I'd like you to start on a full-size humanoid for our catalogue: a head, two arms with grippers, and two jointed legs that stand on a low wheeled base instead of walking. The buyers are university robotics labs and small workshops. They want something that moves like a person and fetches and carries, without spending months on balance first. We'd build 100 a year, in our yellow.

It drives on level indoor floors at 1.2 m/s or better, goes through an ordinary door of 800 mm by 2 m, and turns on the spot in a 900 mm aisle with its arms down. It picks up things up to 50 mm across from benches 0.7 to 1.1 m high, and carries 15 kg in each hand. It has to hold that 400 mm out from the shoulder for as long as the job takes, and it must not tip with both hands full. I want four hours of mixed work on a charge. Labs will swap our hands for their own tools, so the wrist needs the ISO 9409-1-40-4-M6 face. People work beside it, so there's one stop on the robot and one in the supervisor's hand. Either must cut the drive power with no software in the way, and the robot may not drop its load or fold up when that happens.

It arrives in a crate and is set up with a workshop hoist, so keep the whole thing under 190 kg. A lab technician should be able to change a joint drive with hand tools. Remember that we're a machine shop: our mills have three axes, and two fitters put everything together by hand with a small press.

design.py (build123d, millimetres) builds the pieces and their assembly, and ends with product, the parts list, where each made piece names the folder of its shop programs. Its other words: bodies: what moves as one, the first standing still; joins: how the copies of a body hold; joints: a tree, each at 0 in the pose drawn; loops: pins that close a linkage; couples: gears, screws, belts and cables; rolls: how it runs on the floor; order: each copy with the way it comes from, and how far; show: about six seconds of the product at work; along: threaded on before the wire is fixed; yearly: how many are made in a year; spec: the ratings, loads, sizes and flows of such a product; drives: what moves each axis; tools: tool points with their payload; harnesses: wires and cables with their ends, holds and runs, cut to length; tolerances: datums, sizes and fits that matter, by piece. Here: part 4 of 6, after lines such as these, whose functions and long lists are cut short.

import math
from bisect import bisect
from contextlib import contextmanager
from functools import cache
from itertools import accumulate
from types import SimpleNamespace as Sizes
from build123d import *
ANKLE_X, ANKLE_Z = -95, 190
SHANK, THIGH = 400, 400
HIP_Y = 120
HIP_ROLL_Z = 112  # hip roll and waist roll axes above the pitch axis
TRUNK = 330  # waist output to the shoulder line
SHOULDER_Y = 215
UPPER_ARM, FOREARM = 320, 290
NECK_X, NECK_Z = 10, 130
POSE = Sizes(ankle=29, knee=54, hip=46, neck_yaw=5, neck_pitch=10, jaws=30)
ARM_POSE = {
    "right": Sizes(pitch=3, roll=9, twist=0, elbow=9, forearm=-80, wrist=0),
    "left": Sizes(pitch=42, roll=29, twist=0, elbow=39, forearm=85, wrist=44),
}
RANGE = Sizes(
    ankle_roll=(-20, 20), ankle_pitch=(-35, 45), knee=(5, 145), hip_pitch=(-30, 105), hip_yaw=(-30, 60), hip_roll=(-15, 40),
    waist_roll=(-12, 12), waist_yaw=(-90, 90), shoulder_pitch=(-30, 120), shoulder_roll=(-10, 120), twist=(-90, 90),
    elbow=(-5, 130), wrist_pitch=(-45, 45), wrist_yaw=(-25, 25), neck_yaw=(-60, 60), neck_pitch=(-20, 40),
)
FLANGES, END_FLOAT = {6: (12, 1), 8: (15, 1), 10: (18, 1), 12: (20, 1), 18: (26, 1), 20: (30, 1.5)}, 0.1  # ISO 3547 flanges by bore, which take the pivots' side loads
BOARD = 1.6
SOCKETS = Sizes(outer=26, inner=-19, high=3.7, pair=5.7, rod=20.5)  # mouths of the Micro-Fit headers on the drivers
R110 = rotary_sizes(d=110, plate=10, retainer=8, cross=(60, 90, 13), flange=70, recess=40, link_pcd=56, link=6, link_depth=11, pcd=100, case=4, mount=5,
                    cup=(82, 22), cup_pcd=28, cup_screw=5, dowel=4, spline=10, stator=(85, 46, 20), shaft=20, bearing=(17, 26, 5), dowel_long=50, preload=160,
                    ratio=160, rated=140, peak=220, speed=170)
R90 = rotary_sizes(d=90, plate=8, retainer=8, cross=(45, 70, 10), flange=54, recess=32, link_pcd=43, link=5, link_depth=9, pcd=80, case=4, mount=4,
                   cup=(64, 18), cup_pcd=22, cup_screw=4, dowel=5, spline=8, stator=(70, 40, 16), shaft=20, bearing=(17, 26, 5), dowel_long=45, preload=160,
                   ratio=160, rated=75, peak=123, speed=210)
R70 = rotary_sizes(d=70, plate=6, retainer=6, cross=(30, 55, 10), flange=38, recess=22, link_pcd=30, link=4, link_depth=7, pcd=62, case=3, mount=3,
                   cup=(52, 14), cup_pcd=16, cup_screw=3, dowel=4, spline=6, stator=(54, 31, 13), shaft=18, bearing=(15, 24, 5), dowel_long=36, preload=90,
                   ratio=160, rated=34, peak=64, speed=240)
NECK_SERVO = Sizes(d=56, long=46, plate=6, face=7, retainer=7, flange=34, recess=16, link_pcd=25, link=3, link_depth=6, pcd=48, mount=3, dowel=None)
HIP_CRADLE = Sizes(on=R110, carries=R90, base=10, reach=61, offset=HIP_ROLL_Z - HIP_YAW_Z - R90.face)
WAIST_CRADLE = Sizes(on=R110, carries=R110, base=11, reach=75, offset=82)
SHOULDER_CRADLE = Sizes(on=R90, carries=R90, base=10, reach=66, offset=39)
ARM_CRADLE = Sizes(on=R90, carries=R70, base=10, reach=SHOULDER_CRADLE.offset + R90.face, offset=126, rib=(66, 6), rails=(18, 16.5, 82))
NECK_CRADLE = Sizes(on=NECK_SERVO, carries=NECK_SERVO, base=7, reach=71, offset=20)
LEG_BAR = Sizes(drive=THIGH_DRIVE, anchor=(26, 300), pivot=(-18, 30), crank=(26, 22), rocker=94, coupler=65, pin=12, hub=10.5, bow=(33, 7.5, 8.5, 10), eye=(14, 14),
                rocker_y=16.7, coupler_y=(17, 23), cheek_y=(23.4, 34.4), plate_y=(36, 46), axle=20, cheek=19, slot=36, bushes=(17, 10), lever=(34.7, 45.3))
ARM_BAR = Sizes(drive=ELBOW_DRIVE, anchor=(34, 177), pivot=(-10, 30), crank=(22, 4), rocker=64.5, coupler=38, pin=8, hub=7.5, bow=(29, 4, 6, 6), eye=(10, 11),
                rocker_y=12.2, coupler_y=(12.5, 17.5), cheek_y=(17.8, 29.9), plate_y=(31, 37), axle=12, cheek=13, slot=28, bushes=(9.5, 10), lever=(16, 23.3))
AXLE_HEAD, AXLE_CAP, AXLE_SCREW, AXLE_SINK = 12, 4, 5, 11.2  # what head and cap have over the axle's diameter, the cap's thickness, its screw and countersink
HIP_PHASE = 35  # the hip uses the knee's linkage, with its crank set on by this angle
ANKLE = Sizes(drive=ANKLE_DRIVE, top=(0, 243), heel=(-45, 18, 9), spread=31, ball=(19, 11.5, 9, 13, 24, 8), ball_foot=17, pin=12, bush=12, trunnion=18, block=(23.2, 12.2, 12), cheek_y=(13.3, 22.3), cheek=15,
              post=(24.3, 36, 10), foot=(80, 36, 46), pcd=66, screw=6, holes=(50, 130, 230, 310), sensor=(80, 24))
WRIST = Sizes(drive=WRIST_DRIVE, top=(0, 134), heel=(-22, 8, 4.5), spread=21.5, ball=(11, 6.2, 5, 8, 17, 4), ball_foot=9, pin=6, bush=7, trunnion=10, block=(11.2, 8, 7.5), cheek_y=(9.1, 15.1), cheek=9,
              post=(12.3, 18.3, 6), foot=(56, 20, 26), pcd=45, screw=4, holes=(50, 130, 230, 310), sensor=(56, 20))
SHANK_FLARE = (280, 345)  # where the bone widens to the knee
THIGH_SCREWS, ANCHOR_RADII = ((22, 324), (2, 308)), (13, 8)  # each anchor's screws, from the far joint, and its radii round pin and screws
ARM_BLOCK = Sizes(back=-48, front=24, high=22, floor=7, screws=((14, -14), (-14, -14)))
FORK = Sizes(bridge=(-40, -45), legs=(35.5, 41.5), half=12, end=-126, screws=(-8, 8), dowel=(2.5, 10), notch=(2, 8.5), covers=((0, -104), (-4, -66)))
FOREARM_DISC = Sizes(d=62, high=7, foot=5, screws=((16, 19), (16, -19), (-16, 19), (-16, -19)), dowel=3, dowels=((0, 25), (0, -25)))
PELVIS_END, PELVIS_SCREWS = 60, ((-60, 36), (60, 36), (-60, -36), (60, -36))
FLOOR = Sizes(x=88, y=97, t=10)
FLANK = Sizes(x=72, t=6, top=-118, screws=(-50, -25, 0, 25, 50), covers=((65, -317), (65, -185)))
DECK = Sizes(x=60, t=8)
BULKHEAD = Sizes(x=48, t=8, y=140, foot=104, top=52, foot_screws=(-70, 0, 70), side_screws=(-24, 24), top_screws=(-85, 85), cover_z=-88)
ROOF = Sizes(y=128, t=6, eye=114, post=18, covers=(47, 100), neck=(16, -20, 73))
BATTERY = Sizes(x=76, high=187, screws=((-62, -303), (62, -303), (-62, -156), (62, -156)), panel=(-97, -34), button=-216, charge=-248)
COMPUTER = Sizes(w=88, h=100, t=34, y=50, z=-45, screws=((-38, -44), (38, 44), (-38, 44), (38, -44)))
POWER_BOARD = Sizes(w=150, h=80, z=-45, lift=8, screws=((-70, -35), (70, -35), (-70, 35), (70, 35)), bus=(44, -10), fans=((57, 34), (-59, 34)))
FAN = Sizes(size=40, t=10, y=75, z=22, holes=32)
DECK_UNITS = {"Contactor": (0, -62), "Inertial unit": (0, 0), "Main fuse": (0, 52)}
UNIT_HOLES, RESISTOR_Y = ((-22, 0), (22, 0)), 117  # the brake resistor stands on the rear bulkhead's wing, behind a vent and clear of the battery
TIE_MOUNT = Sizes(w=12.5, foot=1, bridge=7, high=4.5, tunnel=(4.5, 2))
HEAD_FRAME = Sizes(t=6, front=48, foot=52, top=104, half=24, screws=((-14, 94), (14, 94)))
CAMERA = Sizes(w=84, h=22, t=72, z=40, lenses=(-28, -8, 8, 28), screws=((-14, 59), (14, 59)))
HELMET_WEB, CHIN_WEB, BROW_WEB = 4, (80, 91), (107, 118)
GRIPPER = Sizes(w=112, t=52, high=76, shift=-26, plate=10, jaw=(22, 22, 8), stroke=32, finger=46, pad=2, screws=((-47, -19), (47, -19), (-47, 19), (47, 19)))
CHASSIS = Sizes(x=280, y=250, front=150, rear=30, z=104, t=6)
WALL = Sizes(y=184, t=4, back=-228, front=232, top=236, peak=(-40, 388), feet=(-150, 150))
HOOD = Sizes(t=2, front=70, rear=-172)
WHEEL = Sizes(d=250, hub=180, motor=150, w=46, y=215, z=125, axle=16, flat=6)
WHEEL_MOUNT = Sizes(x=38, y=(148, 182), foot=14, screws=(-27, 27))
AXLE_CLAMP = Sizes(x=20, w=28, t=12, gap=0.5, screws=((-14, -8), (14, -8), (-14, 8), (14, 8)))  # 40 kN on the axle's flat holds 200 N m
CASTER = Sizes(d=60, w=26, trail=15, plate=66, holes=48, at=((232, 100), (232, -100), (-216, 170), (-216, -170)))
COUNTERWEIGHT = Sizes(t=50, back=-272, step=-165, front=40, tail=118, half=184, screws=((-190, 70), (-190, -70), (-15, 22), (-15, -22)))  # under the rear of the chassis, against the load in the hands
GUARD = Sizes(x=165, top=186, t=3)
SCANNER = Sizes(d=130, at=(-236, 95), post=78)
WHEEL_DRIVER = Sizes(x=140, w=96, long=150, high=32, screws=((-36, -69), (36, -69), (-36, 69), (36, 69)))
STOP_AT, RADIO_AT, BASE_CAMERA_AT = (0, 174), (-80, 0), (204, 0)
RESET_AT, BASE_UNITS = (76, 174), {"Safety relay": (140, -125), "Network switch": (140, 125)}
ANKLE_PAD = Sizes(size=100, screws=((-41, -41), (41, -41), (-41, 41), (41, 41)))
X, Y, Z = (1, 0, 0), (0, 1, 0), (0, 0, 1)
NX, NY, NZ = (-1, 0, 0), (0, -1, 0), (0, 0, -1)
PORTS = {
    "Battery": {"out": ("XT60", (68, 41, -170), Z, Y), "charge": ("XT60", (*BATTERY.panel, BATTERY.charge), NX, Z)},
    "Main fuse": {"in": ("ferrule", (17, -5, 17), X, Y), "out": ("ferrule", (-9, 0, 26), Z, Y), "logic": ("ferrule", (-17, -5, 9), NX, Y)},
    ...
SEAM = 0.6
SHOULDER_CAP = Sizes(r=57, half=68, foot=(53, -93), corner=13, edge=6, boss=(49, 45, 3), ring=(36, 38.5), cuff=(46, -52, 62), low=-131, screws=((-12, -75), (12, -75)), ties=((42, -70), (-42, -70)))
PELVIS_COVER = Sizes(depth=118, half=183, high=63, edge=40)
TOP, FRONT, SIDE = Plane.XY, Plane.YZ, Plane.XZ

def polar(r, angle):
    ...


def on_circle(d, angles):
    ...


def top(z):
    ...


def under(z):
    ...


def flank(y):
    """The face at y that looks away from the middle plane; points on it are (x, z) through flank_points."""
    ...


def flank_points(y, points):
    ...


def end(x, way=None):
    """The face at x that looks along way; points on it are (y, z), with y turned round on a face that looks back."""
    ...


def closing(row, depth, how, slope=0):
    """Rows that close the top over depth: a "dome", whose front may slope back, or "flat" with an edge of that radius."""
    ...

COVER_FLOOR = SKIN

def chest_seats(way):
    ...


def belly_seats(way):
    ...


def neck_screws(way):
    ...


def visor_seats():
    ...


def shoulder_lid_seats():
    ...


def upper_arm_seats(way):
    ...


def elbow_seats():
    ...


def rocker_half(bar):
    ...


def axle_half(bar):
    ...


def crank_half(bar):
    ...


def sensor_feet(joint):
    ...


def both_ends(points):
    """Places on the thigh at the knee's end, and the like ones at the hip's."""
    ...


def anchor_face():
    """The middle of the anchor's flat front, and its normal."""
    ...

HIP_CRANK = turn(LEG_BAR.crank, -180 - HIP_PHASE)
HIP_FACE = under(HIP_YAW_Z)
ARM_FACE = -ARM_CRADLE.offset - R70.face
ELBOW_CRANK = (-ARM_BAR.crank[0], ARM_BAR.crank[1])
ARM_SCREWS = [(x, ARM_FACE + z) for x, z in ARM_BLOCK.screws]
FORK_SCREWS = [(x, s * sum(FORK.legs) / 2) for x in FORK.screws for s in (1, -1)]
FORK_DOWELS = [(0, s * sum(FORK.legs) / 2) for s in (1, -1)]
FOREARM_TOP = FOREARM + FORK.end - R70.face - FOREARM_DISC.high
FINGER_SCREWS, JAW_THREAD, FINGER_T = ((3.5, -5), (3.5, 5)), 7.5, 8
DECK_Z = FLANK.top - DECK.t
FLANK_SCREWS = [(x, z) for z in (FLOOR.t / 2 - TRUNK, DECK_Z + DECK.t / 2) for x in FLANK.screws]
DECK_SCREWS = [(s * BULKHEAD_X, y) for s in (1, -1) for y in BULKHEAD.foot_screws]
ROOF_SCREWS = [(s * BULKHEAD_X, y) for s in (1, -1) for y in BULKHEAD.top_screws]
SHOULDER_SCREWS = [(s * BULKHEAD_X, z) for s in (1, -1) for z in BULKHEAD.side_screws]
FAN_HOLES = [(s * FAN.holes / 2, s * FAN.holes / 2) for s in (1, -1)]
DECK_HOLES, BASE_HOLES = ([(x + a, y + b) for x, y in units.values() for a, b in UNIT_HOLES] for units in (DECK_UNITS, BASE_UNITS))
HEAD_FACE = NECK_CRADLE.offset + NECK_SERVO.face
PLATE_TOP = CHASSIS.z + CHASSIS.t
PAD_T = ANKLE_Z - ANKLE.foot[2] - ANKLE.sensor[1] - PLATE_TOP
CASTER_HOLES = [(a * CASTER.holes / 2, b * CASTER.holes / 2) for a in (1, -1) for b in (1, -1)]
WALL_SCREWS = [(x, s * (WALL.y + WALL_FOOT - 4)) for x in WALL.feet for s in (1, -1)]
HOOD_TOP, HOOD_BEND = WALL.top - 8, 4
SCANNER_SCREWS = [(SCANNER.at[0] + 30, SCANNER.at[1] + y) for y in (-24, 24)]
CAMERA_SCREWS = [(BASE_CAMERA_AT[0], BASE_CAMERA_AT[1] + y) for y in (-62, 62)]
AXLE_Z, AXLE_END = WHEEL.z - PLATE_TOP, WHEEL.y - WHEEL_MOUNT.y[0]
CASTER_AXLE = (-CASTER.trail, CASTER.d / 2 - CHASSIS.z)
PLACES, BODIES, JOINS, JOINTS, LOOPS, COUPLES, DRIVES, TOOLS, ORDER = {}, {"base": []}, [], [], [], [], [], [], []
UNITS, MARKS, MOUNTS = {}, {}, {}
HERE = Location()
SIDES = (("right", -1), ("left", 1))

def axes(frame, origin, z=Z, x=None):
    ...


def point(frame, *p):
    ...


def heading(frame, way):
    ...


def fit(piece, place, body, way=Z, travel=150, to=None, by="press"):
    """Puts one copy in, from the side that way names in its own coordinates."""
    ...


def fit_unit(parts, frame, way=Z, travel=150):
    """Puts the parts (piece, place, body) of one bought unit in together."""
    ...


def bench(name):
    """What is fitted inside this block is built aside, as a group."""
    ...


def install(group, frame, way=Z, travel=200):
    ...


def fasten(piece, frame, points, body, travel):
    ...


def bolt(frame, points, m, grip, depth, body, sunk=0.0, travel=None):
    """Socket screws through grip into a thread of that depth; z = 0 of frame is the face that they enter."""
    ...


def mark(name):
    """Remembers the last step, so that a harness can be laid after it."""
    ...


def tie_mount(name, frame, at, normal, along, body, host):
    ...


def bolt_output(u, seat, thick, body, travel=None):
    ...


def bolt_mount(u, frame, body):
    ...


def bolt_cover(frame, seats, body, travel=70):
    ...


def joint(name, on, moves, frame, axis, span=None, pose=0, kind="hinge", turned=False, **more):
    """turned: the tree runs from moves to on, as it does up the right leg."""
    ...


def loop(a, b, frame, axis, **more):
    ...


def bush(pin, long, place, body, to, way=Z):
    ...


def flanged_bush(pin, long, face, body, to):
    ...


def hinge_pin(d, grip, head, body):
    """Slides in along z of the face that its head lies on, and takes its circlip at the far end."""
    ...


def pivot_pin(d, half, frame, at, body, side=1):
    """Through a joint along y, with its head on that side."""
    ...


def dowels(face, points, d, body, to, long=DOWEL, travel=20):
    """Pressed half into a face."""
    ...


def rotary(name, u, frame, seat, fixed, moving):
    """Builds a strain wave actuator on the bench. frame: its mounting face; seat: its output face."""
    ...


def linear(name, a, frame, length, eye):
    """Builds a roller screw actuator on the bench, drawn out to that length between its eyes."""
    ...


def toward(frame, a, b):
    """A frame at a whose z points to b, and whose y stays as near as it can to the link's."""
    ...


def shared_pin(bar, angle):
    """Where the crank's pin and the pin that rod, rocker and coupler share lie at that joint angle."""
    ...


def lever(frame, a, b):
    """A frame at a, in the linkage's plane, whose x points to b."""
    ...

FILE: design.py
def four_bar(name, bar, frame, angle, limb, clock=0):
    """The actuator with its rocker and couplers, as one group; frame is the joint, with z along the limb that holds them."""
    crank, pin = shared_pin(bar, angle)
    n, rocker_body, coupler_body = bar.drive.d, name + " rocker", name + " coupler"
    place, length = toward(frame, (bar.anchor[0], 0, bar.anchor[1]), (pin[0], 0, pin[1]))
    actuator = linear(name, bar.drive, place * Rot(0, 0, clock), length, [(f"Rod end {n}", None)] * 2)
    arm, link, thick = lever(frame, bar.pivot, pin), lever(frame, pin, crank), bar.coupler_y[1] - bar.coupler_y[0]
    with bench(coupler_body) as couplers:
        spacer = fit(f"Crank spacer {n}", axes(link, (bar.coupler, 0, 0), Y), coupler_body)
        for s in (1, -1):
            seat = axes(link, (0, s * bar.coupler_y[0], 0), (0, s, 0))
            bush(bar.pin, thick, seat, coupler_body, fit(f"Coupler {n}", seat, coupler_body, Z, 20, spacer))
    with bench(name + " linkage") as group:
        rocker = fit(f"Rocker {n}", arm, rocker_body)
        for s in (1, -1):
            flanged_bush(bar.pin, bar.bushes[0], axes(arm, (0, s * rocker_half(bar), 0), (0, s, 0)), rocker_body, rocker)
        install(actuator, place, NZ, 60)
        install(couplers, arm, NZ, 60)
        pivot_pin(bar.pin, bar.coupler_y[1], frame, pin, rocker_body)
    joint(name + " case", limb, name + " case", frame * Pos(bar.anchor[0], 0, bar.anchor[1]), Y)
    joint(rocker_body, limb, rocker_body, arm, Y)
    joint(coupler_body, rocker_body, coupler_body, link, Y)
    loop(rocker_body, name + " rod", link, Y)
    return Sizes(group=group, crank=crank, frame=frame, bar=bar, name=name)


def close_four_bar(linkage, fork, body, side=1):
    """Slides in the axle from the inner side and caps it, then the crank's pin."""
    bar, frame = linkage.bar, linkage.frame
    fit(f"Axle {bar.axle}", axes(frame, (0, 0, 0), (0, -side, 0)), body, travel=2 * bar.plate_y[1] + 10, to=fork, by="glue")
    cap = axes(frame, (0, side * axle_half(bar), 0), (0, side, 0))
    fit(f"Axle cap {bar.axle}", cap, body, travel=20)
    fit("Countersunk screw M5x12", cap * Pos(0, 0, AXLE_CAP), body, travel=20)
    pivot_pin(bar.pin, crank_half(bar), frame, linkage.crank, linkage.name + " coupler", side)
    loop(body, linkage.name + " coupler", frame * Pos(linkage.crank[0], 0, linkage.crank[1]), Y)


def four_bar_drive(name, linkage):
    """Its torque is rated at the least lever, and its speed at the longest."""
    a, (least, longest) = linkage.bar.drive, linkage.bar.lever
    DRIVES.append({"joint": name, "by": UNITS[linkage.name].motor, "rated": round(a.rated * least / 1000), "peak": round(a.peak * least / 1000), "speed": int(math.degrees(a.speed / longest)), "brake": True})


def side_plate(piece, place, bar, limb, side, joints, body):
    """Takes its bushes on the bench, with their flanges inward; joints: their places along the limb."""
    with bench(f"{body} plate {'a' if side > 0 else 'b'}") as group:
        plate = fit(piece, place, body)
        for z in joints:
            flanged_bush(bar.axle, bar.plate_y[1] - bar.plate_y[0] + FLANGES[bar.axle][1], axes(limb, (0, side * bar.plate_y[0], z), (0, -side, 0)), body, plate)
    install(group, limb, (0, side, 0), 40)
    return plate


def crank_bushes(bar, frame, crank, body, fork):
    for s in (1, -1):
        bush(bar.pin, bar.bushes[1], axes(frame, (crank[0], s * bar.cheek_y[0], crank[1]), (0, s, 0)), body, fork)


def seat_group(name, j, seat, body):
    """The seat with its bushes, on the bench."""
    with bench(name + " seat") as group:
        foot = fit("Ankle seat" if j is ANKLE else "Wrist seat", seat, body)
        for s in (1, -1):
            flanged_bush(j.pin, j.bush, axes(seat, (s * j.post[0], 0, 0), (-s, 0, 0)), body, foot)
    return group


def hang_cross(name, j, seat, body, bone):
    """Hangs the cross on its trunnion, between the bushes of the bone's cheeks."""
    kind = "Ankle" if j is ANKLE else "Wrist"
    for s in (1, -1):
        flanged_bush(j.trunnion, j.cheek_y[1] - j.cheek_y[0] + FLANGES[j.trunnion][1], axes(seat, (0, s * j.cheek_y[0], 0), (0, -s, 0)), body, bone)
    fit(kind + " cross", seat, name + " cross", NZ, 40)
    fit(kind + " trunnion", axes(seat, (0, 0, 0), Y), name + " cross", travel=2 * j.cheek_y[1] + 5)


def pin_cross(name, j, seat):
    hinge_pin(j.pin, 2 * j.post[1], axes(seat, (-j.post[1], 0, 0), NX, Z), name + " cross")


def cross_actuators(name, j, bone, bone_body, seat, seat_body):
    """Hangs the two ball-ended actuators on a bone and its seat."""
    long, m = j.ball[4:]
    for label, s in ((" actuator a", 1), (" actuator b", -1)):
        upper, lower = bone * Pos(j.top[0], s * j.spread, j.top[1]), seat * Pos(j.heel[0], s * j.spread, j.heel[1])
        place, length = toward(bone, (j.top[0], s * j.spread, j.top[1]), tuple((bone.inverse() * lower).position))
        n = j.drive.d
        group = linear(name + label, j.drive, place, length, [(f"Ball eye {n}", (f"Eye ball {n}", upper, bone_body)), (f"Ball eye {n}", (f"Eye ball {n}", lower, seat_body))])
        install(group, bone, (0, s, 0), 70)
        for ball, body in ((upper, bone_body), (lower, seat_body)):
            bolt(axes(ball, (0, s * long / 2, 0), (0, s, 0)), [(0, 0)], m, long, j.spread - long / 2 - 1, body)
        joint(name + label + " case", bone_body, name + label + " case", upper, Y, kind="ball")
        loop(seat_body, name + label + " rod", lower, Y, type="ball")


def cross_drives(j, *axes_of_joint):
    """Both actuators work both axes, and share their force and stroke between them; each axis is rated alone and names one motor"""
    for name, unit, lever_arm, speed in axes_of_joint:
        arms, other = 2 * lever_arm / 1000, [axis[0] for axis in axes_of_joint if axis[0] != name]
        DRIVES.append({"joint": name, "by": UNITS[unit].motor, "rated": round(j.drive.rated * arms), "peak": round(j.drive.peak * arms), "speed": speed, "brake": True,
                       **({"with": other[0]} if other else {})})


def carried(frame, c, clock):
    """The mounting face of the actuator in a cradle; clock turns its sockets."""
    return frame * Pos(c.offset, 0, c.reach) * end(0, 1).location * Rot(0, 0, clock)


# ---------------------------------------------------------------- The frames of the links, in the working pose
ankle_frame = Pos(ANKLE_X, 0, ANKLE_Z)
shank_frame = ankle_frame * Rot(0, POSE.ankle, 0)
thigh_frame = shank_frame * Pos(0, 0, SHANK) * Rot(0, -POSE.knee, 0)
pelvis_frame = thigh_frame * Pos(0, 0, THIGH) * Rot(0, POSE.hip, 0)
WAIST_X, WAIST_Z = WAIST_CRADLE.reach - HIP_CRADLE.reach, HIP_ROLL_Z + WAIST_CRADLE.offset + R110.face
trunk_frame = pelvis_frame * Pos(WAIST_X, 0, WAIST_Z + TRUNK)
neck_frame = trunk_frame * Pos(NECK_X, 0, NECK_Z) * Rot(0, 0, POSE.neck_yaw)
head_frame = neck_frame * Rot(0, POSE.neck_pitch, 0)


def build_base():
    hood_top = Pos(0, 0, HOOD_TOP)
    with bench("chassis") as chassis_group:
        plate = fit("Chassis plate", Pos(0, 0, CHASSIS.z), "base")
        for name, way in (("Front", X), ("Rear", NX)):
            skirt = fit(name + " skirt", HERE, "base", way, 320, plate, "weld")
            fit(name + " bumper", HERE, "base", way, 340, skirt, "weld")
        for _, s in SIDES:
            fit("Wheel guard", axes(HERE, (0, s * (CHASSIS.y - 5) + GUARD.t / 2, 0), NY), "base", Y, 100, plate, "weld")
        for k, (x, y) in enumerate(CASTER.at, 1):
            place, name = Pos(x, y, CHASSIS.z), f"caster {k}"
            wheel = axes(place, (CASTER_AXLE[0], 0, CASTER_AXLE[1]), Y)
            fit_unit([("Caster plate", place, "base"), ("Caster fork", place, name), ("Caster wheel", wheel, name + " wheel")], place, NZ)
            bolt(place * under(-3).location, CASTER_HOLES, 6, 3, 7, "base", travel=110)
            joint(name, "base", name, place * Pos(0, 0, -12), Z)
            joint(name + " wheel", name, name + " wheel", wheel, Z)
        fit("Counterweight", Pos(0, 0, CHASSIS.z - COUNTERWEIGHT.t), "base", NZ)
        bolt(Pos(0, 0, PLATE_TOP), COUNTERWEIGHT.screws, 10, CHASSIS.t, 20, "base")
    install(chassis_group, HERE)
    for side, s in SIDES:
        name, hub, mount = side + " wheel", axes(HERE, (0, s * WHEEL.y, WHEEL.z), (0, s, 0), Z), Pos(0, s * sum(WHEEL_MOUNT.y) / 2, PLATE_TOP)
        with bench(name) as group:
            fit("Wheel mount", mount, "base")
            motor = fit_unit([("Hub stator", hub, "base"), ("Hub rotor", hub, name), ("Tyre", hub, name)], mount)
            clamp = mount * Pos(0, 0, AXLE_Z + WHEEL.flat)
            fit("Axle clamp", clamp, "base", travel=30)
            bolt(clamp * Pos(0, 0, AXLE_CLAMP.t), AXLE_CLAMP.screws, 6, AXLE_CLAMP.t + AXLE_CLAMP.gap, 13, "base")
        install(group, HERE, Z, 260)
        bolt(mount * Pos(0, 0, WHEEL_MOUNT.foot), [(x, 0) for x in WHEEL_MOUNT.screws], 6, WHEEL_MOUNT.foot, 6, "base", travel=45)
        joint(name, "base", name, hub, (0, 0, s))
        DRIVES.append({"joint": name, "by": motor[:2], "rated": 15, "peak": 45, "speed": 700, "brake": True})
    driver = Pos(WHEEL_DRIVER.x, 0, PLATE_TOP)
    fit("Wheel driver", driver, "base")
    bolt(driver * Pos(0, 0, 3), WHEEL_DRIVER.screws, 4, 3, 7, "base", travel=45)
    for piece, at in BASE_UNITS.items():
        fit(piece, Pos(*at, PLATE_TOP), "base")
    bolt(Pos(0, 0, PLATE_TOP + 4), BASE_HOLES, 4, 4, CHASSIS.t, "base", travel=60)
    for name, at, along in (("right wheel", (24, -80), (2, 3)), ("left wheel", (24, 80), (2, -3)), ("ankle sensor", (6, -50), (-4, -3)), ("sensor link", (-105, -8), (1, 1)), ("left ankle sensor", (-50, 52), (2, 3)), ("floor", (34, 0), (1, 0)),
                            ("stop loop", (60, -116), (-1, 1)), ("scanner, front", (60, 116), (-1, -1)), ("scanner, rear", (-115, 42), (-4, 1))):
        tie_mount(name, HERE, (*at, PLATE_TOP), Z, (*along, 0), "base", plate)
    with bench("housing") as housing:
        front = fit("Front hood", HERE, "base")
        walls = []
        for _, s in SIDES:
            walls.append(fit("Side wall", axes(HERE, (0, s * (WALL.y + WALL.t / 2) + WALL.t / 2, 0), NY), "base", (0, 0, -s), 40, front, "weld"))
            for x in WALL.feet:
                fit("Wall foot", Pos(x, s * (WALL.y + WALL.t), PLATE_TOP) * Rot(0, 0, 90 - 90 * s), "base", Y, 40, walls[-1], "weld")
        fit("Rear hood", HERE, "base", NX, 100, walls, "weld")
        tie_mount("obstacle sensor", HERE, (WALL.front - 6 - HOOD.t, 76, 168), NX, (0, -2, 1), "base", front)
        inside = hood_top * under(-HOOD.t).location
        fit("Laser scanner", hood_top * Pos(*SCANNER.at), "base")
        bolt(inside, [(x, -y) for x, y in SCANNER_SCREWS], 4, HOOD.t, 8, "base")
        fit("Base camera", hood_top * Pos(*BASE_CAMERA_AT), "base")
        bolt(inside, [(x, -y) for x, y in CAMERA_SCREWS], 4, HOOD.t, 8, "base")
        fit("Radio stop", hood_top * Pos(*RADIO_AT), "base")
        fit("Panel nut M12", inside * Pos(RADIO_AT[0], -RADIO_AT[1]), "base", travel=20)
        for piece, (y, z) in (("Stop button", STOP_AT), ("Reset button", RESET_AT)):
            button = axes(HERE, (WALL.back + 6, -y, z), NX)
            fit(piece, button, "base")
            fit("Panel nut M22", button * under(-HOOD.t).location, "base", travel=40)
    install(housing, HERE, Z, 300)
    bolt(Pos(0, 0, PLATE_TOP + WALL.t), WALL_SCREWS, 6, WALL.t, 6, "base")
    mark("base")


def build_leg(side, s):
    """From the pad on the chassis up to the thigh, whose hip end stays open."""
    bar, j, shift, turned = LEG_BAR, ANKLE, Pos(0, s * HIP_Y, 0), s < 0
    seat, shank, thigh = ankle_frame * shift, shank_frame * shift, thigh_frame * shift
    shank_body, thigh_body, ankle = side + " shank", side + " thigh", side + " ankle"
    sensor, pad = seat * Pos(0, 0, -j.foot[2]), Pos(ANKLE_X, s * HIP_Y, PLATE_TOP)
    knee = four_bar(side + " knee", bar, thigh, POSE.knee, thigh_body, 180)
    hip = four_bar(side + " hip", bar, thigh * Pos(0, 0, THIGH) * Rot(0, 180, 0), POSE.hip + HIP_PHASE, thigh_body, 180)
    with bench(thigh_body) as thigh_group:
        plates = []
        for k in (-s, s):
            place = axes(thigh, (0, k * bar.plate_y[0], 0), (0, k, 0), (-k, 0, 0))
            plates.append(side_plate("Right thigh plate" if k < 0 else "Left thigh plate", place, bar, thigh, k, (0, THIGH), thigh_body))
            if k != s:
                anchors = [fit("Anchor", linkage.frame, thigh_body, (0, s, 0), 90) for linkage in (knee, hip)]
                for linkage in (knee, hip):
                    install(linkage.group, linkage.frame, X, 160)
        for k in (1, -1):
            face = flank(k * bar.plate_y[1])
            bolt(thigh * face.location, flank_points(k, both_ends(THIGH_SCREWS)), 6, 10, 12.5, thigh_body, 6.2)
        for linkage in (knee, hip):
            for at in (bar.anchor, bar.pivot):
                pivot_pin(bar.pin, bar.plate_y[1], linkage.frame, at, thigh_body, s)
    foot = seat_group(ankle, j, seat, "base")
    with bench(shank_body) as shank_group:
        bone = fit("Shank", shank, shank_body)
        crank_bushes(bar, shank, (bar.crank[0], SHANK + bar.crank[1]), shank_body, bone)
        hang_cross(ankle, j, seat, shank_body, bone)
    with bench(side + " lower leg") as lower_group:
        fit("Ankle force sensor", sensor, "base")
        fit("Ankle pad", pad, "base", NZ)
        bolt(pad * under(0).location, sensor_feet(j), 6, PAD_T, 8.5, "base", 6.2)
        install(foot, seat)
        bolt(seat * Pos(0, 0, -j.foot[1]), on_circle(j.pcd, j.holes), j.screw, j.foot[2] - j.foot[1], 9, "base", 2, 70)
        install(shank_group, seat)
        pin_cross(ankle, j, seat)
        cross_actuators(ankle, j, shank, shank_body, seat, "base")
    install(lower_group, HERE, Z, 260)
    bolt(pad * under(-CHASSIS.t).location, ANKLE_PAD.screws, 8, CHASSIS.t, PAD_T, "base", travel=COUNTERWEIGHT.t + 20)
    install(thigh_group, thigh, (0.3, 0, 1))
    close_four_bar(knee, bone, shank_body, s)
    flare = (bar.cheek_y[1] - j.spread + j.ball[4] / 2, SHANK_FLARE[1] - SHANK_FLARE[0])
    for name, x in ((shank_body, 23), ("base cable, shank", 57))[:1 + turned]:
        tie_mount(name, shank, (x, -s * (bar.cheek_y[1] - flare[0] / 2), sum(SHANK_FLARE) / 2), (0, -s * flare[1], -flare[0]), (0, s * flare[0], -flare[1]), shank_body, bone)
    tie_mount(thigh_body, thigh, (-22, -s * bar.plate_y[1], 80), (0, -s, 0), (1, 0, -2), thigh_body, plates[0])
    tie_mount(side + " thigh link", thigh, (0, -s * bar.plate_y[1], THIGH / 2), (0, -s, 0), (-2, 0, -1), thigh_body, plates[0])
    at, (x, z) = anchor_face()
    tie_mount(side + " hip", thigh, (at[0], s * 15, at[1]), (x, 0, z), (z, 0, -x), thigh_body, anchors[0])
    if turned:
        tie_mount("base cable, thigh", thigh, (-4, bar.plate_y[1], 132), Y, (1, 0, -4), thigh_body, plates[0])
    joint(side + " knee", thigh_body, shank_body, thigh, Y, RANGE.knee, POSE.knee, turned=turned)
    joint(ankle + " pitch", shank_body, ankle + " cross", seat, NY, RANGE.ankle_pitch, POSE.ankle, turned=turned)
    pitch = (ankle + " pitch", ankle + " actuator a", -j.heel[0] * 0.8, 280)
    if turned:
        joint(ankle + " roll", ankle + " cross", "base", seat, X, RANGE.ankle_roll, turned=True)
        cross_drives(j, pitch, (ankle + " roll", ankle + " actuator b", j.spread * 0.8, 280))
    else:
        cross_drives(j, pitch)
        for x in (j.post[0], -j.post[0]):
            loop("base", ankle + " cross", seat * Pos(x, 0, 0), X)
        DRIVES.append({"joint": ankle + " actuator b rod", "by": UNITS[ankle + " actuator b"].motor, "rated": j.drive.rated, "peak": j.drive.peak, "speed": j.drive.speed, "brake": True})
    for name, unit in ((side + " knee", knee), (side + " hip pitch", hip)):
        four_bar_drive(name, unit)
    return hip


def build_pelvis(hips):
    back = -HIP_CRADLE.reach - R110.face
    plate = axes(pelvis_frame, (back, 0, HIP_ROLL_Z), X)
    yokes = {}
    with bench("pelvis") as group:
        fit("Pelvis plate", plate, "pelvis")
        for side, s in (*SIDES, ("waist", 0)):
            c = HIP_CRADLE if s else WAIST_CRADLE
            roll, yaw = (side + " hip roll", side + " hip yaw") if s else ("waist roll", "waist yaw")
            cradle_body, out_body = (side + " hip cradle", side + " hip yoke") if s else ("waist cradle", "trunk")
            mount = plate * Pos(s * HIP_Y, 0, 0) * Rot(0, 0, 90)
            cradle = axes(pelvis_frame, (-HIP_CRADLE.reach, s * HIP_Y, HIP_ROLL_Z), X, NZ if s else Z)
            inner, hip = carried(cradle, c, 270), pelvis_frame * Pos(0, s * HIP_Y, 0)
            seat = hip * HIP_FACE.location if s else trunk_frame * Pos(0, 0, -TRUNK)
            install(rotary(roll, R110, mount, cradle, "pelvis", cradle_body), mount, NZ)
            bolt_mount(R110, mount, "pelvis")
            fit("Hip cradle" if s else "Waist cradle", cradle, cradle_body)
            bolt_output(R110, cradle, c.base, cradle_body)
            install(rotary(yaw, c.carries, inner, seat, cradle_body, out_body), inner, NZ)
            bolt_mount(c.carries, inner, cradle_body)
            if s:
                yokes[side] = fit("Hip yoke", hip, out_body, NZ)
                bolt_output(R90, seat, 10, out_body, 90)
                crank_bushes(LEG_BAR, hip, HIP_CRANK, out_body, yokes[side])
                joint(roll, "pelvis", cradle_body, cradle, (0, 0, s), RANGE.hip_roll, turned=s < 0)
                joint(yaw, cradle_body, out_body, seat, (0, 0, -s), RANGE.hip_yaw, turned=s < 0)
                joint(side + " hip pitch", out_body, side + " thigh", hip, NY, RANGE.hip_pitch, POSE.hip, turned=s < 0)
            else:
                joint(roll, "pelvis", cradle_body, cradle, Z, RANGE.waist_roll)
                joint(yaw, cradle_body, out_body, seat, Z, RANGE.waist_yaw)
    install(group, pelvis_frame, Z, 260)
    for side, s in SIDES:
        close_four_bar(hips[side], yokes[side], side + " hip yoke", s)
    mark("legs")


def shoulder_cradle_frame(side, s):
    """The right arm's roll output faces forward and the left one's backward, so both arms take the same pieces."""
    return axes(trunk_frame * Rot(0, -ARM_POSE[side].pitch, 0), (0, s * (SHOULDER_Y - SHOULDER_CRADLE.reach), 0), (0, s, 0), (-s, 0, 0))


def build_trunk():
    t, b = trunk_frame, BULKHEAD
    floor = t * Pos(0, 0, -TRUNK)
    fit("Trunk floor", floor, "trunk")
    bolt_output(R110, floor, FLOOR.t, "trunk")
    mark("trunk floor")
    battery = fit("Battery", t, "trunk", travel=220)
    for name, y in (("back", 0), ("waist feed", 40)):
        tie_mount(name, t, (-BATTERY.x, y, -195), NX, NZ, "trunk", battery)
    with bench("chest") as group:
        deck = t * Pos(0, 0, DECK_Z)
        shelf = fit("Deck", deck, "trunk")
        tie_mount("logic feed", deck, (-38, 0, DECK.t), Z, NY, "trunk", shelf)
        tie_mount("sensor data", deck, (0, 82, DECK.t), Z, NX, "trunk", shelf)
        for piece, at in DECK_UNITS.items():
            fit(piece, deck * Pos(*at, DECK.t), "trunk")
        bolt(deck * Pos(0, 0, DECK.t + 4), DECK_HOLES, 4, 4, DECK.t, "trunk", travel=60)
        walls = [fit("Bulkhead", t * end(k * b.x).location, "trunk", Y, 100) for k in (1, -1)]
        tie_mount("camera, trunk", t, (-b.x, -4, -4), X, Z, "trunk", walls[1])
        tie_mount("resistor", t, (-b.x - b.t, -88, -102), NX, (0, -3, 1), "trunk", walls[1])
        bolt(deck * under(0).location, DECK_SCREWS, 4, DECK.t, 9.5, "trunk")
        for side, s in SIDES:
            name, face, cradle = side + " shoulder pitch", axes(t, (0, s * b.y, 0), (0, s, 0), (-s, 0, 0)), shoulder_cradle_frame(side, s)
            mount = face * Rot(0, 0, 270)
            unit = rotary(name, R90, mount, cradle, "trunk", side + " shoulder cradle")
            with bench(side + " shoulder") as shoulder:
                fit("Shoulder plate", face, "trunk")
                install(unit, face, NZ)
                bolt_mount(R90, mount, "trunk")
            install(shoulder, face)
            bolt(face * Pos(0, 0, R90.plate), SHOULDER_SCREWS, 4, R90.plate, 9.5, "trunk", 4.2)
            joint(name, "trunk", side + " shoulder cradle", cradle, (0, 0, -s), RANGE.shoulder_pitch, ARM_POSE[side].pitch)
        roof, servo = t * Pos(0, 0, b.top), t * Pos(NECK_X, 0, b.top) * Rot(0, 0, 150)
        with bench("roof") as roof_group:
            lid = fit("Roof", roof, "trunk")
            for piece, s in (("motion", -1), ("perception", 1)):
                tie_mount(piece + " computer", roof, (-5, s * 42, 0), NZ, X, "trunk", lid)
            neck_servo("neck yaw", servo, neck_cradle_frame, "trunk", "neck")
        install(roof_group, t)
        bolt(roof * Pos(0, 0, ROOF.t), ROOF_SCREWS, 4, ROOF.t, 6.5, "trunk")
        for k, piece in ((1, "Perception computer"), (-1, "Motion computer")):
            place = t * end(b.x + b.t).location * Pos(k * COMPUTER.y, COMPUTER.z)
            fit(piece, place, "trunk")
            bolt(place * Pos(0, 0, 3), COMPUTER.screws, 3, 3, b.t - 1, "trunk", travel=45)
            fan = t * end(-b.x - b.t).location * Pos(k * FAN.y, FAN.z)
            fit("Fan", fan, "trunk")
            bolt(fan * Pos(0, 0, FAN.t), FAN_HOLES, 3, FAN.t, b.t - 1, "trunk")
        resistor = t * end(-b.x - b.t).location * Pos(RESISTOR_Y, 0) * Rot(0, 0, 90)
        fit("Brake resistor", resistor, "trunk")
        bolt(resistor * Pos(0, 0, 4), UNIT_HOLES, 4, 4, b.t, "trunk", travel=40)
        fasten("Board spacer", power_frame * Pos(0, 0, -POWER_BOARD.lift), POWER_BOARD.screws, "trunk", 20)
        fit("Power board", power_frame, "trunk")
        bolt(power_frame * Pos(0, 0, BOARD), POWER_BOARD.screws, 3, BOARD + POWER_BOARD.lift, b.t - 1, "trunk")
    for _, s in SIDES:
        face = axes(t, (0, s * FLOOR.y, 0), (0, s, 0), (-s, 0, 0))
        fit("Flank", face, "trunk", travel=40)
        bolt(face * Pos(0, 0, FLANK.t), FLANK_SCREWS[:len(FLANK.screws)] + list(BATTERY.screws), 4, FLANK.t, 7, "trunk")
    install(group, t, Z, 120)
    for _, s in SIDES:
        bolt(axes(t, (0, s * (FLOOR.y + FLANK.t), 0), (0, s, 0), (-s, 0, 0)), FLANK_SCREWS[len(FLANK.screws):], 4, FLANK.t, 7, "trunk")
    mark("trunk")


power_frame = trunk_frame * end(-BULKHEAD.x - BULKHEAD.t - POWER_BOARD.lift).location * Pos(0, POWER_BOARD.z)
neck_cradle_frame = axes(neck_frame, (0, 0, -NECK_CRADLE.reach), Z, Y)


def neck_servo(name, mount, seat, fixed, moving):
    u = NECK_SERVO
    motor = fit_unit([("Neck servo", mount, fixed), ("Neck servo output", seat * Pos(0, 0, -u.face), moving)], mount, NZ, 60)
    bolt_mount(u, mount, fixed)
    DRIVES.append({"joint": name, "by": motor, "rated": 3, "peak": 7, "speed": 170})


def build_head():
    h, f, cradle = head_frame, HEAD_FRAME, neck_cradle_frame
    seat = axes(h, (0, HEAD_FACE, 0), Y)
    fit("Neck cradle", cradle, "neck")
    bolt_output(NECK_SERVO, cradle, NECK_CRADLE.base, "neck")
    neck_servo("neck pitch", carried(cradle, NECK_CRADLE, 270), seat, "neck", "head")
    tie_mount("camera, head", h, (10, HEAD_FACE, 46), NY, (3, 0, 1), "head", fit("Head frame", h, "head", Y, 90))
    bolt_output(NECK_SERVO, seat, f.t, "head")
    mark("neck")
    joint("neck yaw", "trunk", "neck", cradle, Z, RANGE.neck_yaw, POSE.neck_yaw)
    joint("neck pitch", "neck", "head", seat, Z, RANGE.neck_pitch, POSE.neck_pitch)


def cover_head():
    h, web = head_frame, HEAD_FRAME.front + HELMET_WEB
    with bench("helmet") as group:
        helmet = fit("Helmet", h, "head")
        for side, s in SIDES:
            fit(side.capitalize() + " cheek", h, "head", (0, s, 0), 80, helmet, "glue")
    install(group, h, Z, 260)
    bolt(h * end(web).location, HEAD_FRAME.screws, 3, HELMET_WEB, HEAD_FRAME.t, "head", travel=80)
    fit("Head camera", h, "head", X, 90)
    bolt(h * end(web + 3).location, CAMERA.screws, 3, HELMET_WEB + 3, HEAD_FRAME.t, "head", travel=80)
    fit("Visor", h, "head", X, 120)
    for plane, points in visor_seats():
        fasten("Tapping screw 2.9x9.5", h * plane.offset(COVER_FLOOR).location, points, "head", 50)


def build_gripper(side, tool):
    g, hand = GRIPPER, side + " hand"
    tie_mount(hand, tool, (-38, -19, 0), Z, (1, -1, 0), hand, fit("Tool plate", tool, hand, NZ))
    bolt(tool * under(-g.plate).location, sensor_feet(WRIST), 6, g.plate, 8.5, hand, 6.2)
    case = tool * Pos(g.shift, 0, -g.plate)
    out = g.jaw[0] / 2 + 0.5 + POSE.jaws / 2
    jaws = [case * Rot(0, 0, angle) * Pos(out, 0, -g.high) for angle in (0, 180)]
    names = [side + " grip", side + " counter jaw"]
    unit = fit_unit([("Gripper", case, hand), *zip(("Gripper jaw", "Gripper counter jaw"), jaws, names)], case, NZ)
    bolt(case * under(-8).location, g.screws, 4, 8, g.plate - 1, hand, travel=110)
    for jaw, name in zip(jaws, names):
        root = jaw * Pos(0, 0, -g.jaw[2])
        with bench(name + " finger") as group:
            finger = fit("Finger", root, name)
            fit("Finger pad", axes(root, (g.pad - g.jaw[0] / 2 - 0.5, 0, 15 - g.finger), NX, Z), name, to=finger, by="glue")
        install(group, root, NZ, 60)
        bolt(root * under(-6).location, FINGER_SCREWS, 3, 6, 7, name, travel=60)
        joint(name, hand, name, jaw * Pos(0, 0, 7), X, (0, g.stroke), POSE.jaws / 2, "slide")
    COUPLES.append({"follows": names[1], "drive": names[0], "ratio": 1, "between": [unit[2], unit[1]], "unit": True})
    DRIVES.append({"joint": names[0], "by": unit[:2], "rated": 600, "peak": 800, "speed": 25, "brake": True})  # for both jaws together; the worm holds the grip without current
    TOOLS.append({"on": unit[0], "at": point(case, 0, 0, -g.high - g.jaw[2] - 20), "payload_kg": 15})  # carried near the body: up to 450 mm out from the shoulder without end, and 700 mm at peak

def build_arm(side, s):
    p, bar, j = ARM_POSE[side], ARM_BAR, WRIST
    cradle_body, yoke_body, upper_body, fork_body, bone_body, hand = (f"{side} {n}" for n in ("shoulder cradle", "shoulder", "upper arm", "elbow fork", "forearm", "hand"))
    shoulder = trunk_frame * Rot(0, -p.pitch, 0) * Pos(0, s * SHOULDER_Y, 0) * Rot(s * p.roll, 0, 0)
    cap = shoulder * Rot(0, 0, 90 + 90 * s)
    upper = shoulder * Rot(0, 0, -s * p.twist)
    elbow = upper * Pos(0, 0, -UPPER_ARM)
    fork = elbow * Rot(0, -p.elbow, 0)
    bone = fork * Rot(0, 0, -s * (90 + p.forearm)) * Pos(0, 0, -FOREARM)
    palm = bone * Rot(0, -p.wrist, 0)
    cradle, yoke = shoulder_cradle_frame(side, s), axes(cap, (ARM_CRADLE.reach, 0, 0), X, NZ)
    roll_mount, twist_mount = carried(cradle, SHOULDER_CRADLE, 270), axes(cap, (0, 0, -ARM_CRADLE.offset), NZ, X)
    twist_seat, plate = upper * under(ARM_FACE).location, axes(fork, (0, 0, FORK.end), NZ, Y)
    fore_mount, disc_seat = plate * Rot(0, 0, 270), bone * under(FOREARM_TOP + FOREARM_DISC.high).location
    linkage = four_bar(side + " elbow", bar, elbow * Rot(0, 0, 180), p.elbow, upper_body, 0)
    with bench(yoke_body) as arm_group:
        fit("Arm cradle", yoke, yoke_body)
        install(rotary(side + " arm twist", R70, twist_mount, twist_seat, yoke_body, upper_body), twist_mount, NZ)
        bolt_mount(R70, twist_mount, yoke_body)
        fit("Arm block", upper, upper_body, NZ)
        bolt_output(R70, twist_seat, ARM_BLOCK.floor, upper_body, 45)
        install(linkage.group, upper, NZ, 60)
        plates = []
        for k in (1, -1):
            place = axes(upper, (0, k * sum(bar.plate_y) / 2 + (bar.plate_y[1] - bar.plate_y[0]) / 2, 0), NY)
            plates.append(side_plate("Arm plate", place, bar, upper, k, [-UPPER_ARM], upper_body))
            bolt(upper * flank(k * bar.plate_y[1]).location, flank_points(k, ARM_SCREWS), 5, bar.plate_y[1] - bar.plate_y[0], 7.5, upper_body)
        for at in (bar.anchor, bar.pivot):
            pivot_pin(bar.pin, bar.plate_y[1], linkage.frame, at, upper_body, s)
        tie_mount(upper_body, upper, (11, -bar.plate_y[0], -232), Y, NZ, upper_body, plates[1])
        with bench(fork_body) as fork_group:
            fit("Twist plate", plate, fork_body)
            install(rotary(side + " forearm twist", R70, fore_mount, disc_seat, fork_body, bone_body), plate, NZ)
            bolt_mount(R70, fore_mount, fork_body)
            with bench(fork_body + " dowels") as dowelled:
                cheeks = fit("Elbow fork", fork, fork_body)
                dowels(fork * under(FORK.end).location, FORK_DOWELS, FORK.dowel[0], fork_body, cheeks, FORK.dowel[1])
                tie_mount(fork_body, fork, (-5, 0, FORK.bridge[0] + 4), Z, NX, fork_body, cheeks)
            install(dowelled, fork)
            bolt(plate * Pos(0, 0, R70.plate), [(y, x) for x, y in FORK_SCREWS], 3, R70.plate, 7, fork_body)
            crank_bushes(bar, fork, ELBOW_CRANK, fork_body, cheeks)
        install(fork_group, fork, NZ, 80)
        close_four_bar(linkage, cheeks, fork_body, s)
        mark(side + " elbow")
        fit("Elbow cover", fork, fork_body, NZ)
        bolt_cover(fork, elbow_seats(), fork_body, 20)
        with bench(bone_body + " disc") as dowelled:
            dowels(disc_seat * Pos(0, 0, FOREARM_DISC.high - 1), FOREARM_DISC.dowels, FOREARM_DISC.dowel, bone_body, fit("Forearm disc", disc_seat, bone_body))
        install(dowelled, disc_seat)
        bolt_output(R70, disc_seat, FOREARM_DISC.high, bone_body)
        radius = fit("Forearm bone", bone, bone_body, NZ)
        bolt(bone * under(FOREARM_TOP - FOREARM_DISC.foot).location, FOREARM_DISC.screws, 4, FOREARM_DISC.foot, FOREARM_DISC.high, bone_body)
        hang_cross(side + " wrist", j, palm, bone_body, radius)
        heel = seat_group(side + " wrist", j, palm, hand)
        with bench(hand) as hand_group:
            sensor = palm * Pos(0, 0, -j.foot[2])
            fit("Wrist force sensor", sensor, hand)
            install(heel, palm)
            bolt(palm * Pos(0, 0, -j.foot[1]), on_circle(j.pcd, j.holes), j.screw, j.foot[2] - j.foot[1], 9, hand, 2, 50)
            build_gripper(side, sensor * Pos(0, 0, -j.sensor[1]))
        install(hand_group, palm, NZ, 60)
        pin_cross(side + " wrist", j, palm)
        cross_actuators(side + " wrist", j, bone, bone_body, palm, hand)
        mark(side + " wrist")
    fit("Shoulder cradle", cradle, cradle_body, travel=60)
    bolt_output(R90, cradle, SHOULDER_CRADLE.base, cradle_body)
    install(rotary(side + " shoulder roll", R90, roll_mount, yoke, cradle_body, yoke_body), roll_mount, NZ)
    bolt_mount(R90, roll_mount, cradle_body)
    fit("Shoulder lid", cradle, cradle_body, (0, 1, 0.4), 70)
    bolt_cover(cradle, shoulder_lid_seats(), cradle_body, 20)
    install(arm_group, yoke, Z, 120)
    bolt_output(R90, yoke, ARM_CRADLE.base, yoke_body)
    mark(side + " arm")
    joint(side + " shoulder roll", cradle_body, yoke_body, yoke, NZ, RANGE.shoulder_roll, p.roll)
    joint(side + " arm twist", yoke_body, upper_body, twist_seat, (0, 0, s), RANGE.twist, p.twist)
    joint(side + " elbow", upper_body, fork_body, elbow, NY, RANGE.elbow, p.elbow)
    joint(side + " forearm twist", fork_body, bone_body, disc_seat, (0, 0, s), RANGE.twist, p.forearm)
    joint(side + " wrist pitch", bone_body, side + " wrist cross", bone, NY, RANGE.wrist_pitch, p.wrist)
    joint(side + " wrist yaw", side + " wrist cross", hand, palm, X, RANGE.wrist_yaw)
    four_bar_drive(side + " elbow", linkage)
    cross_drives(j, (side + " wrist pitch", side + " wrist actuator a", -j.heel[0] * 0.8, 230), (side + " wrist yaw", side + " wrist actuator b", j.spread * 0.8, 230))
    return Sizes(cradle=cradle, yoke=yoke, cap=cap, upper=upper, fork=fork, bone=bone, palm=palm, shoulder=shoulder)


def cover_arm(side, arm):
    c, shoulder, upper = SHOULDER_CAP, side + " shoulder", side + " upper arm"
    fit("Shoulder cap", arm.cap, shoulder, X, 90)
    bolt_cover(arm.cap, [(end(ARM_CRADLE.reach + ARM_CRADLE.base), c.screws)], shoulder, 30)
    fit("Shoulder back", arm.cap, shoulder, NX, 90)
    fasten("Tapping screw 2.9x13", arm.cap * end(-SEAM / 2 - COVER_FLOOR).location, [(-y, z) for y, z in c.ties], shoulder, 90)
    for piece, way in (("Biceps cover", 1), ("Triceps cover", -1)):
        fit(piece, arm.upper, upper, (way, 0, 0), 90)
        bolt_cover(arm.upper, upper_arm_seats(way), upper, 30)


def cover_trunk():
    t = trunk_frame
    cover = axes(pelvis_frame, (-HIP_CRADLE.reach - R110.face, 0, HIP_ROLL_Z), NX, NZ)
    lid, back = fit("Pelvis cover", cover, "pelvis"), closing((PELVIS_COVER.depth, *[0] * 5), PELVIS_COVER.edge, "flat")[-1][0]
    tie_mount("pelvis", cover, (0, 0, back), Z, X, "pelvis", lid)
    for side, s in SIDES:
        tie_mount(side + " leg feed", cover, (0, -s * 80, back), Z, (-0.9, -s, 0), "pelvis", lid)
    bolt_cover(cover, [(TOP, [(z, y) for y, z in PELVIS_SCREWS])], "pelvis", 130)
    mark("pelvis cover")
    for piece, way in (("Throat cover", 1), ("Nape cover", -1)):
        fit(piece, t, "trunk", (way, 0, 0), 130)
        bolt_cover(t, [(top(BULKHEAD.top + ROOF.t), neck_screws(way))], "trunk")
    eyes = [t * Pos(0, s * ROOF.eye, BULKHEAD.top + ROOF.t) for _, s in SIDES]
    fit_unit([("Eye post", place, "trunk") for place in eyes], t, Z, 30)
    for piece, way in (("Belly shell", 1), ("Loin shell", -1)):
        fit(piece, t, "trunk", (way, 0, 0))
        bolt_cover(t, belly_seats(way), "trunk", 30)
    for piece, way in (("Chest shell", 1), ("Back shell", -1)):
        fit(piece, t, "trunk", (way, 0, 0))
        bolt_cover(t, chest_seats(way), "trunk", 60)
    fit_unit([("Lifting eye", place * Pos(0, 0, ROOF.post), "trunk") for place in eyes], t, Z, 30)


build_base()
build_pelvis({side: build_leg(side, s) for side, s in SIDES})
build_trunk()
build_head()
ARMS = {side: build_arm(side, s) for side, s in SIDES}
cover_trunk()
cover_head()
for side, _ in SIDES:
    cover_arm(side, ARMS[side])


def placed(piece, shape):
    return [place * shape for place in PLACES[piece]]


# ================================================================ Wiring
# Motor bus, 48 V: battery with its on/off button, fuse block (20 A time-lag), two contactors in series, power board J1. Each limb's chain has a time-lag fuse and a CAN FD line:
#   J3, J4 (5 A)    arms: shoulder pitch, roll, twist, elbow, forearm twist, two wrist drives, force sensor, gripper
#   J5 (2 A)        neck servos          J6 (5 A)  waist yaw, waist roll
#   J7, J8 (6.3 A)  legs: hip roll, hip yaw, knee, hip, two ankle actuators
#   J9 (10 A)       wheel driver, on two pairs, and from it both hub motors. Its protected 24 V 1 A supply feeds the ankle sensors, and through the network switch the scanner and obstacle sensor
# With 15 kg in each hand an arm carries on 2 A and lifts on 7 A for a second, a leg on 3 A and 11 A. The drivers limit their bus current to that,
# so peak torque and top speed do not come together; the wires list their steady current
# Logic, 48 V: from the fuse block's second way (5 A), ahead of the contactors, to J2. It feeds the safety relay (1 A), computers (J10, J11) and fans (J12, J13).
# Braking energy that the battery cannot take goes through a 3.15 A time-lag fuse and J2 into the resistor, from 58.6 V. Its thermal switch lies in the return of both contactors' coils.
# CAN runs on twisted pairs. Lines 2 to 4 pass through the power board from one chain's end to another's, and line 1 starts there at a resistor.
# The last unit of each chain ends its line with 120 ohms: a solder jumper on the made drivers, a switch on the bought ones.
# Scanner and obstacle sensor send on Ethernet, through the switch in the base and two twisted pairs of the umbilical, to the perception computer.
# Peak phase currents: thigh 48 A, ankle and elbow 37 A, on bridges of 100 A and two leads a phase; rotary joints 23 A at most, on bridges of 50 A. Each driver sheds its heat through its clamped rim.
# Each stator and brake is soldered to its own actuator's driver, and each load cell is plugged into it, or soldered on the wrists' small boards. The screws' encoders count their turns without current.
# Every actuator and wheel has a spring-applied brake. Its driver halves the coil's voltage once it has lifted, and lets it close when the axis has stood for two seconds.
# Stop: two pulse-tested channels run from the safety relay through radio stop and stop button. When either opens, or the two touch, the relay at once drops both contactors (K1, K2)
# and the wheel driver's two torque-off inputs: all drives lose their supply and all brakes close, with no software in the way.
# The relay closes again only on the reset button, and only if the contactors' mirror contacts (EDM) show that both have opened.
HARNESSES = []
BUS, SENSOR_BUS = ("+48V", "GND", "CANH", "CANL"), ("+24V", "GND", "CANH", "CANL")
CAN_PAIR = (("AWG26 white twisted pair", 0.1), ("AWG26 blue twisted pair", 0.1))
HEAVY, MEDIUM, LIGHT = (((f"AWG{gauge} red", amps), (f"AWG{gauge} black", amps), *CAN_PAIR) for gauge, amps in ((20, 3), (22, 3), (26, 0.8)))
ETHERNET, DATA_PAIRS = ("TX+", "TX-", "RX+", "RX-"), [(f"AWG28 {c} twisted pair", 0.1) for c in ("orange", "white", "green", "blue")]
CAN_LINE = {"J3": 1, "J4": 2, "J5": 2, "J6": 3, "J7": 3, "J8": 4, "J9": 4}
FREE = {  # cut lengths between the ends and holds of each harness, the same right and left
    "load cell": [55], "arm feed": [160], "shoulder": [180], "upper arm": [190], "biceps": [165], "elbow": [70, 140, 70], "forearm": [178], "wrist drives": [60], "wrist": [60, 200, 65], "gripper": [105],
    "hip cradle": [185], "hip": [270, 95], "thigh": [140, 140], "knee": [132, 200, 148], "ankle": [80],
    "battery": [100, 205, 90], "fuse link": [100], "control": [36, 21, 51, 60, 56, 130], "motion computer": [85, 95], "perception computer": [95, 95], "computer link": [55], "inertial unit": [105], "fan 1": [45], "fan 2": [45],
    "neck feed": [70], "neck": [150], "camera": [165, 235, 60], "waist feed": [110, 345], "waist": [168], "umbilical": [68, 70, 63, 46, 410, 104, 110, 104, 110, 600, 280, 525, 52, 170, 170, 100, 155],
    "wheel": [78, 76], "switch supply": [110], "obstacle sensor": [115, 110], "ankle sensor": [95, 105], "sensor link": [148, 84, 96], "scanner": [70, 225, 195], "torque off": [110], "stop loop": [70, 153, 100, 155, 165],
}


def way(frame, *points):
    return [point(frame, *p) for p in points]


def frame_of(copy):
    piece, _, n = copy.rpartition("-")
    return PLACES[piece][int(n) - 1]


def port(copy, name, **more):
    piece, frame = copy.rpartition("-")[0], frame_of(copy)
    kind, at, out, row = PORTS["Computer" if "computer" in piece else piece][name]
    return {"on": copy, "by": kind, "at": point(frame, *at), "out": heading(frame, out), "row": heading(frame, row), **more}


def lead(copy, at, out, by="lead"):
    return {"on": copy, "by": by, "at": point(frame_of(copy), *at), "out": heading(frame_of(copy), out)}


def driver(unit, ref, **more):
    return {"board": UNITS[unit].board, "ref": ref, **more}


def power(ref):
    return {"board": "Power board-1", "ref": ref, "keyed": "a label with the socket's number"}


def tie(name, bundle=4.5):
    frame = frame_of(MOUNTS[name])
    return {"tie": MOUNTS[name], "at": point(frame, 0, 0, TIE_MOUNT.high + bundle / 2 + 0.2), "along": heading(frame, X)}


def wire(net, a, b, size):
    return [net, a, b, size[0] if "pair" in size[0] else size[0] + " silicone", size[1]]


def branch_nets(ref):
    """The power board's names for the four wires of a chain."""
    return [f"{own}>{net}" if own != net else net for own, net in zip(("+48V_" + ref, "GND", f"CAN{CAN_LINE[ref]}H", f"CAN{CAN_LINE[ref]}L"), BUS)]


def harness(name, after, ends, runs, wires, holds=None, cover="braid"):
    """Each run lists its ends, holds and points; the free lengths between them come from FREE."""
    lengths, laid = iter(FREE["load cell" if name.endswith("load cell") else name.removeprefix("right ").removeprefix("left ")]), []
    for run in runs:
        via = []
        for k, stop in enumerate(run):
            via += [stop, next(lengths)] if isinstance(stop, str) and k < len(run) - 1 else [stop]
        laid.append({"via": via, "cover": cover})
    HARNESSES.append({"name": name, "after": MARKS.get(after, after), "ends": ends, "holds": holds or {}, "runs": laid, "wires": wires})


def link(name, after, a, via, b, sizes=HEAVY, nets=BUS, holds=None, cover="braid"):
    """A cable from plug to plug, pin for pin."""
    wires = [wire(net, f"a.{k}", f"b.{k}", size) for k, (net, size) in enumerate(zip(nets, sizes), 1) if net]
    harness(name, after, {"a": a, "b": b}, [["a", *via, "b"]], wires, holds, cover)


def through(unit):
    """From a rotary actuator's inner plug, down its cable tube to the output."""
    u = UNITS[unit].sizes
    return way(UNITS[unit].mount, (-3.2, 0, u.z_board - 2), (0, 0, u.z_encoder + 1), (0, 0, u.z_floor - 1), (0, 0, u.z_floor + 5))


def hollow_link(name, after, unit, via, b, **more):
    link(name, after, driver(unit, "J2", fitted_in_place=True), through(unit) + via, b, **more)


def socket_toward(unit, frame, side):
    """Of a linear actuator's two sockets, the one on that side of the link, with a point in front of it."""
    found = [(side * (frame.inverse() * UNITS[unit].frame * Pos(0, s, 0)).position.Y, ref, s) for ref, s in (("J1", 1), ("J2", -1))]
    _, ref, s = max(found)
    return driver(unit, ref), point(UNITS[unit].frame, SOCKETS.rod + 14, s * SOCKETS.pair, BOARD + SOCKETS.high)


def wire_load_cells():
    for name, unit in UNITS.items():
        if hasattr(unit, "cell"):
            a, small = unit.sizes, unit.sizes.board < 30
            r, high = (8, BOARD + 3.6) if small else (9, BOARD + 5.5)
            coil = [(*polar(r, angle), high) for angle in ((270, 230, 190, 150, 110) if small else (300, 250, 200, 150, 110))]
            end = lead(unit.board, (-9, -3, BOARD), Z, "solder") if small else driver(name, "J3")
            link(name + " load cell", unit.board, lead(unit.cell, (0, 0, a.cell[1] + a.wall), Z), way(unit.frame, *coil), end, [("AWG32 " + c, 0.01) for c in ("red", "black", "green", "white")],
                 ("+3V3", "GND", "CELL_P", "CELL_N"), cover="twisted")


def wire_arm(side, s, n):
    arm, name = ARMS[side], lambda part: f"{side} {part}"
    ref, sensor = "J3" if s < 0 else "J4", f"Wrist force sensor-{n}"
    a, b = (UNITS[name("wrist actuator " + k)].board for k in "ab")
    (elbow_in, before), (elbow_out, behind) = (socket_toward(name("elbow"), arm.upper, k) for k in (1, -1))
    link(name("arm feed"), "trunk", power(ref), way(trunk_frame, (-68, s * 100, -61), (-56, s * 113, -73), (-34, s * 108, -70), (-4, s * 76, -58), (0, s * 55, -49)), driver(name("shoulder pitch"), "J1"), nets=branch_nets(ref))
    hollow_link(name("shoulder"), name("arm"), name("shoulder pitch"), way(arm.cradle, (-4, 0, 9), (-18, 0, 15), (-38, 0, 16), (-48, 0, 22)), driver(name("shoulder roll"), "J1"))
    hollow_link(name("upper arm"), name("arm"), name("shoulder roll"), way(arm.yoke, (3, 0, 8), (15, 0, 13), (38, 0, 13), (51, 0, 8)), driver(name("arm twist"), "J1"))
    hollow_link(name("biceps"), name("elbow"), name("arm twist"), [*way(arm.upper, (2, 0, -146), (11, 4, -162), (13, 6, -176)), before], elbow_in)
    link(name("elbow"), name("elbow"), elbow_out, [behind, *way(arm.upper, (12, -17, -200)), "upper", *way(arm.upper, (16, -14, -262), (26, -3, -290)), *way(arm.fork, (18, 0, -12)), "fork", *way(arm.fork, (-34, 0, -31), (-45, 0, -43))],
         driver(name("forearm twist"), "J1"), holds={"upper": tie(name("upper arm")), "fork": tie(name("elbow fork"))})
    hollow_link(name("forearm"), name("elbow"), name("forearm twist"), way(arm.bone, (-5, 0, FOREARM_TOP), (-16, 3, FOREARM_TOP - 12), (-36, 16, 126), (-36, 24, 112)), port(a, "in", after=MARKS[name("wrist")]), sizes=MEDIUM)
    link(name("wrist drives"), name("wrist"), port(a, "out"), way(arm.bone, (-32, 11, 106), (-36, 0, 105), (-32, -11, 106)), port(b, "in"), MEDIUM)
    unit = UNITS[name("wrist actuator b")]
    shell = {"tie": unit.shell, "at": point(unit.mount, *polar(unit.sizes.waist / 2 + 2.4, 20), unit.sizes.z_shell + 26), "along": heading(unit.mount, Z)}
    link(name("wrist"), name("wrist"), port(b, "out"), [*way(arm.bone, (-38, -26, 104)), "shell", *way(arm.palm, (-56, -32, 25), (-64, -12, -15)), "hand", *way(arm.palm, (-20, -42, -39), (-7, -52, -39))], port(sensor, "in"), MEDIUM,
         holds={"shell": shell, "hand": tie(name("hand"), 4)})
    link(name("gripper"), name("wrist"), port(sensor, "out"), way(arm.palm, (-60, 0, -39), (-88, 0, -43), (-96, 0, -62), (-91, 0, -76)), port(f"Gripper-{n}", "in"), MEDIUM)
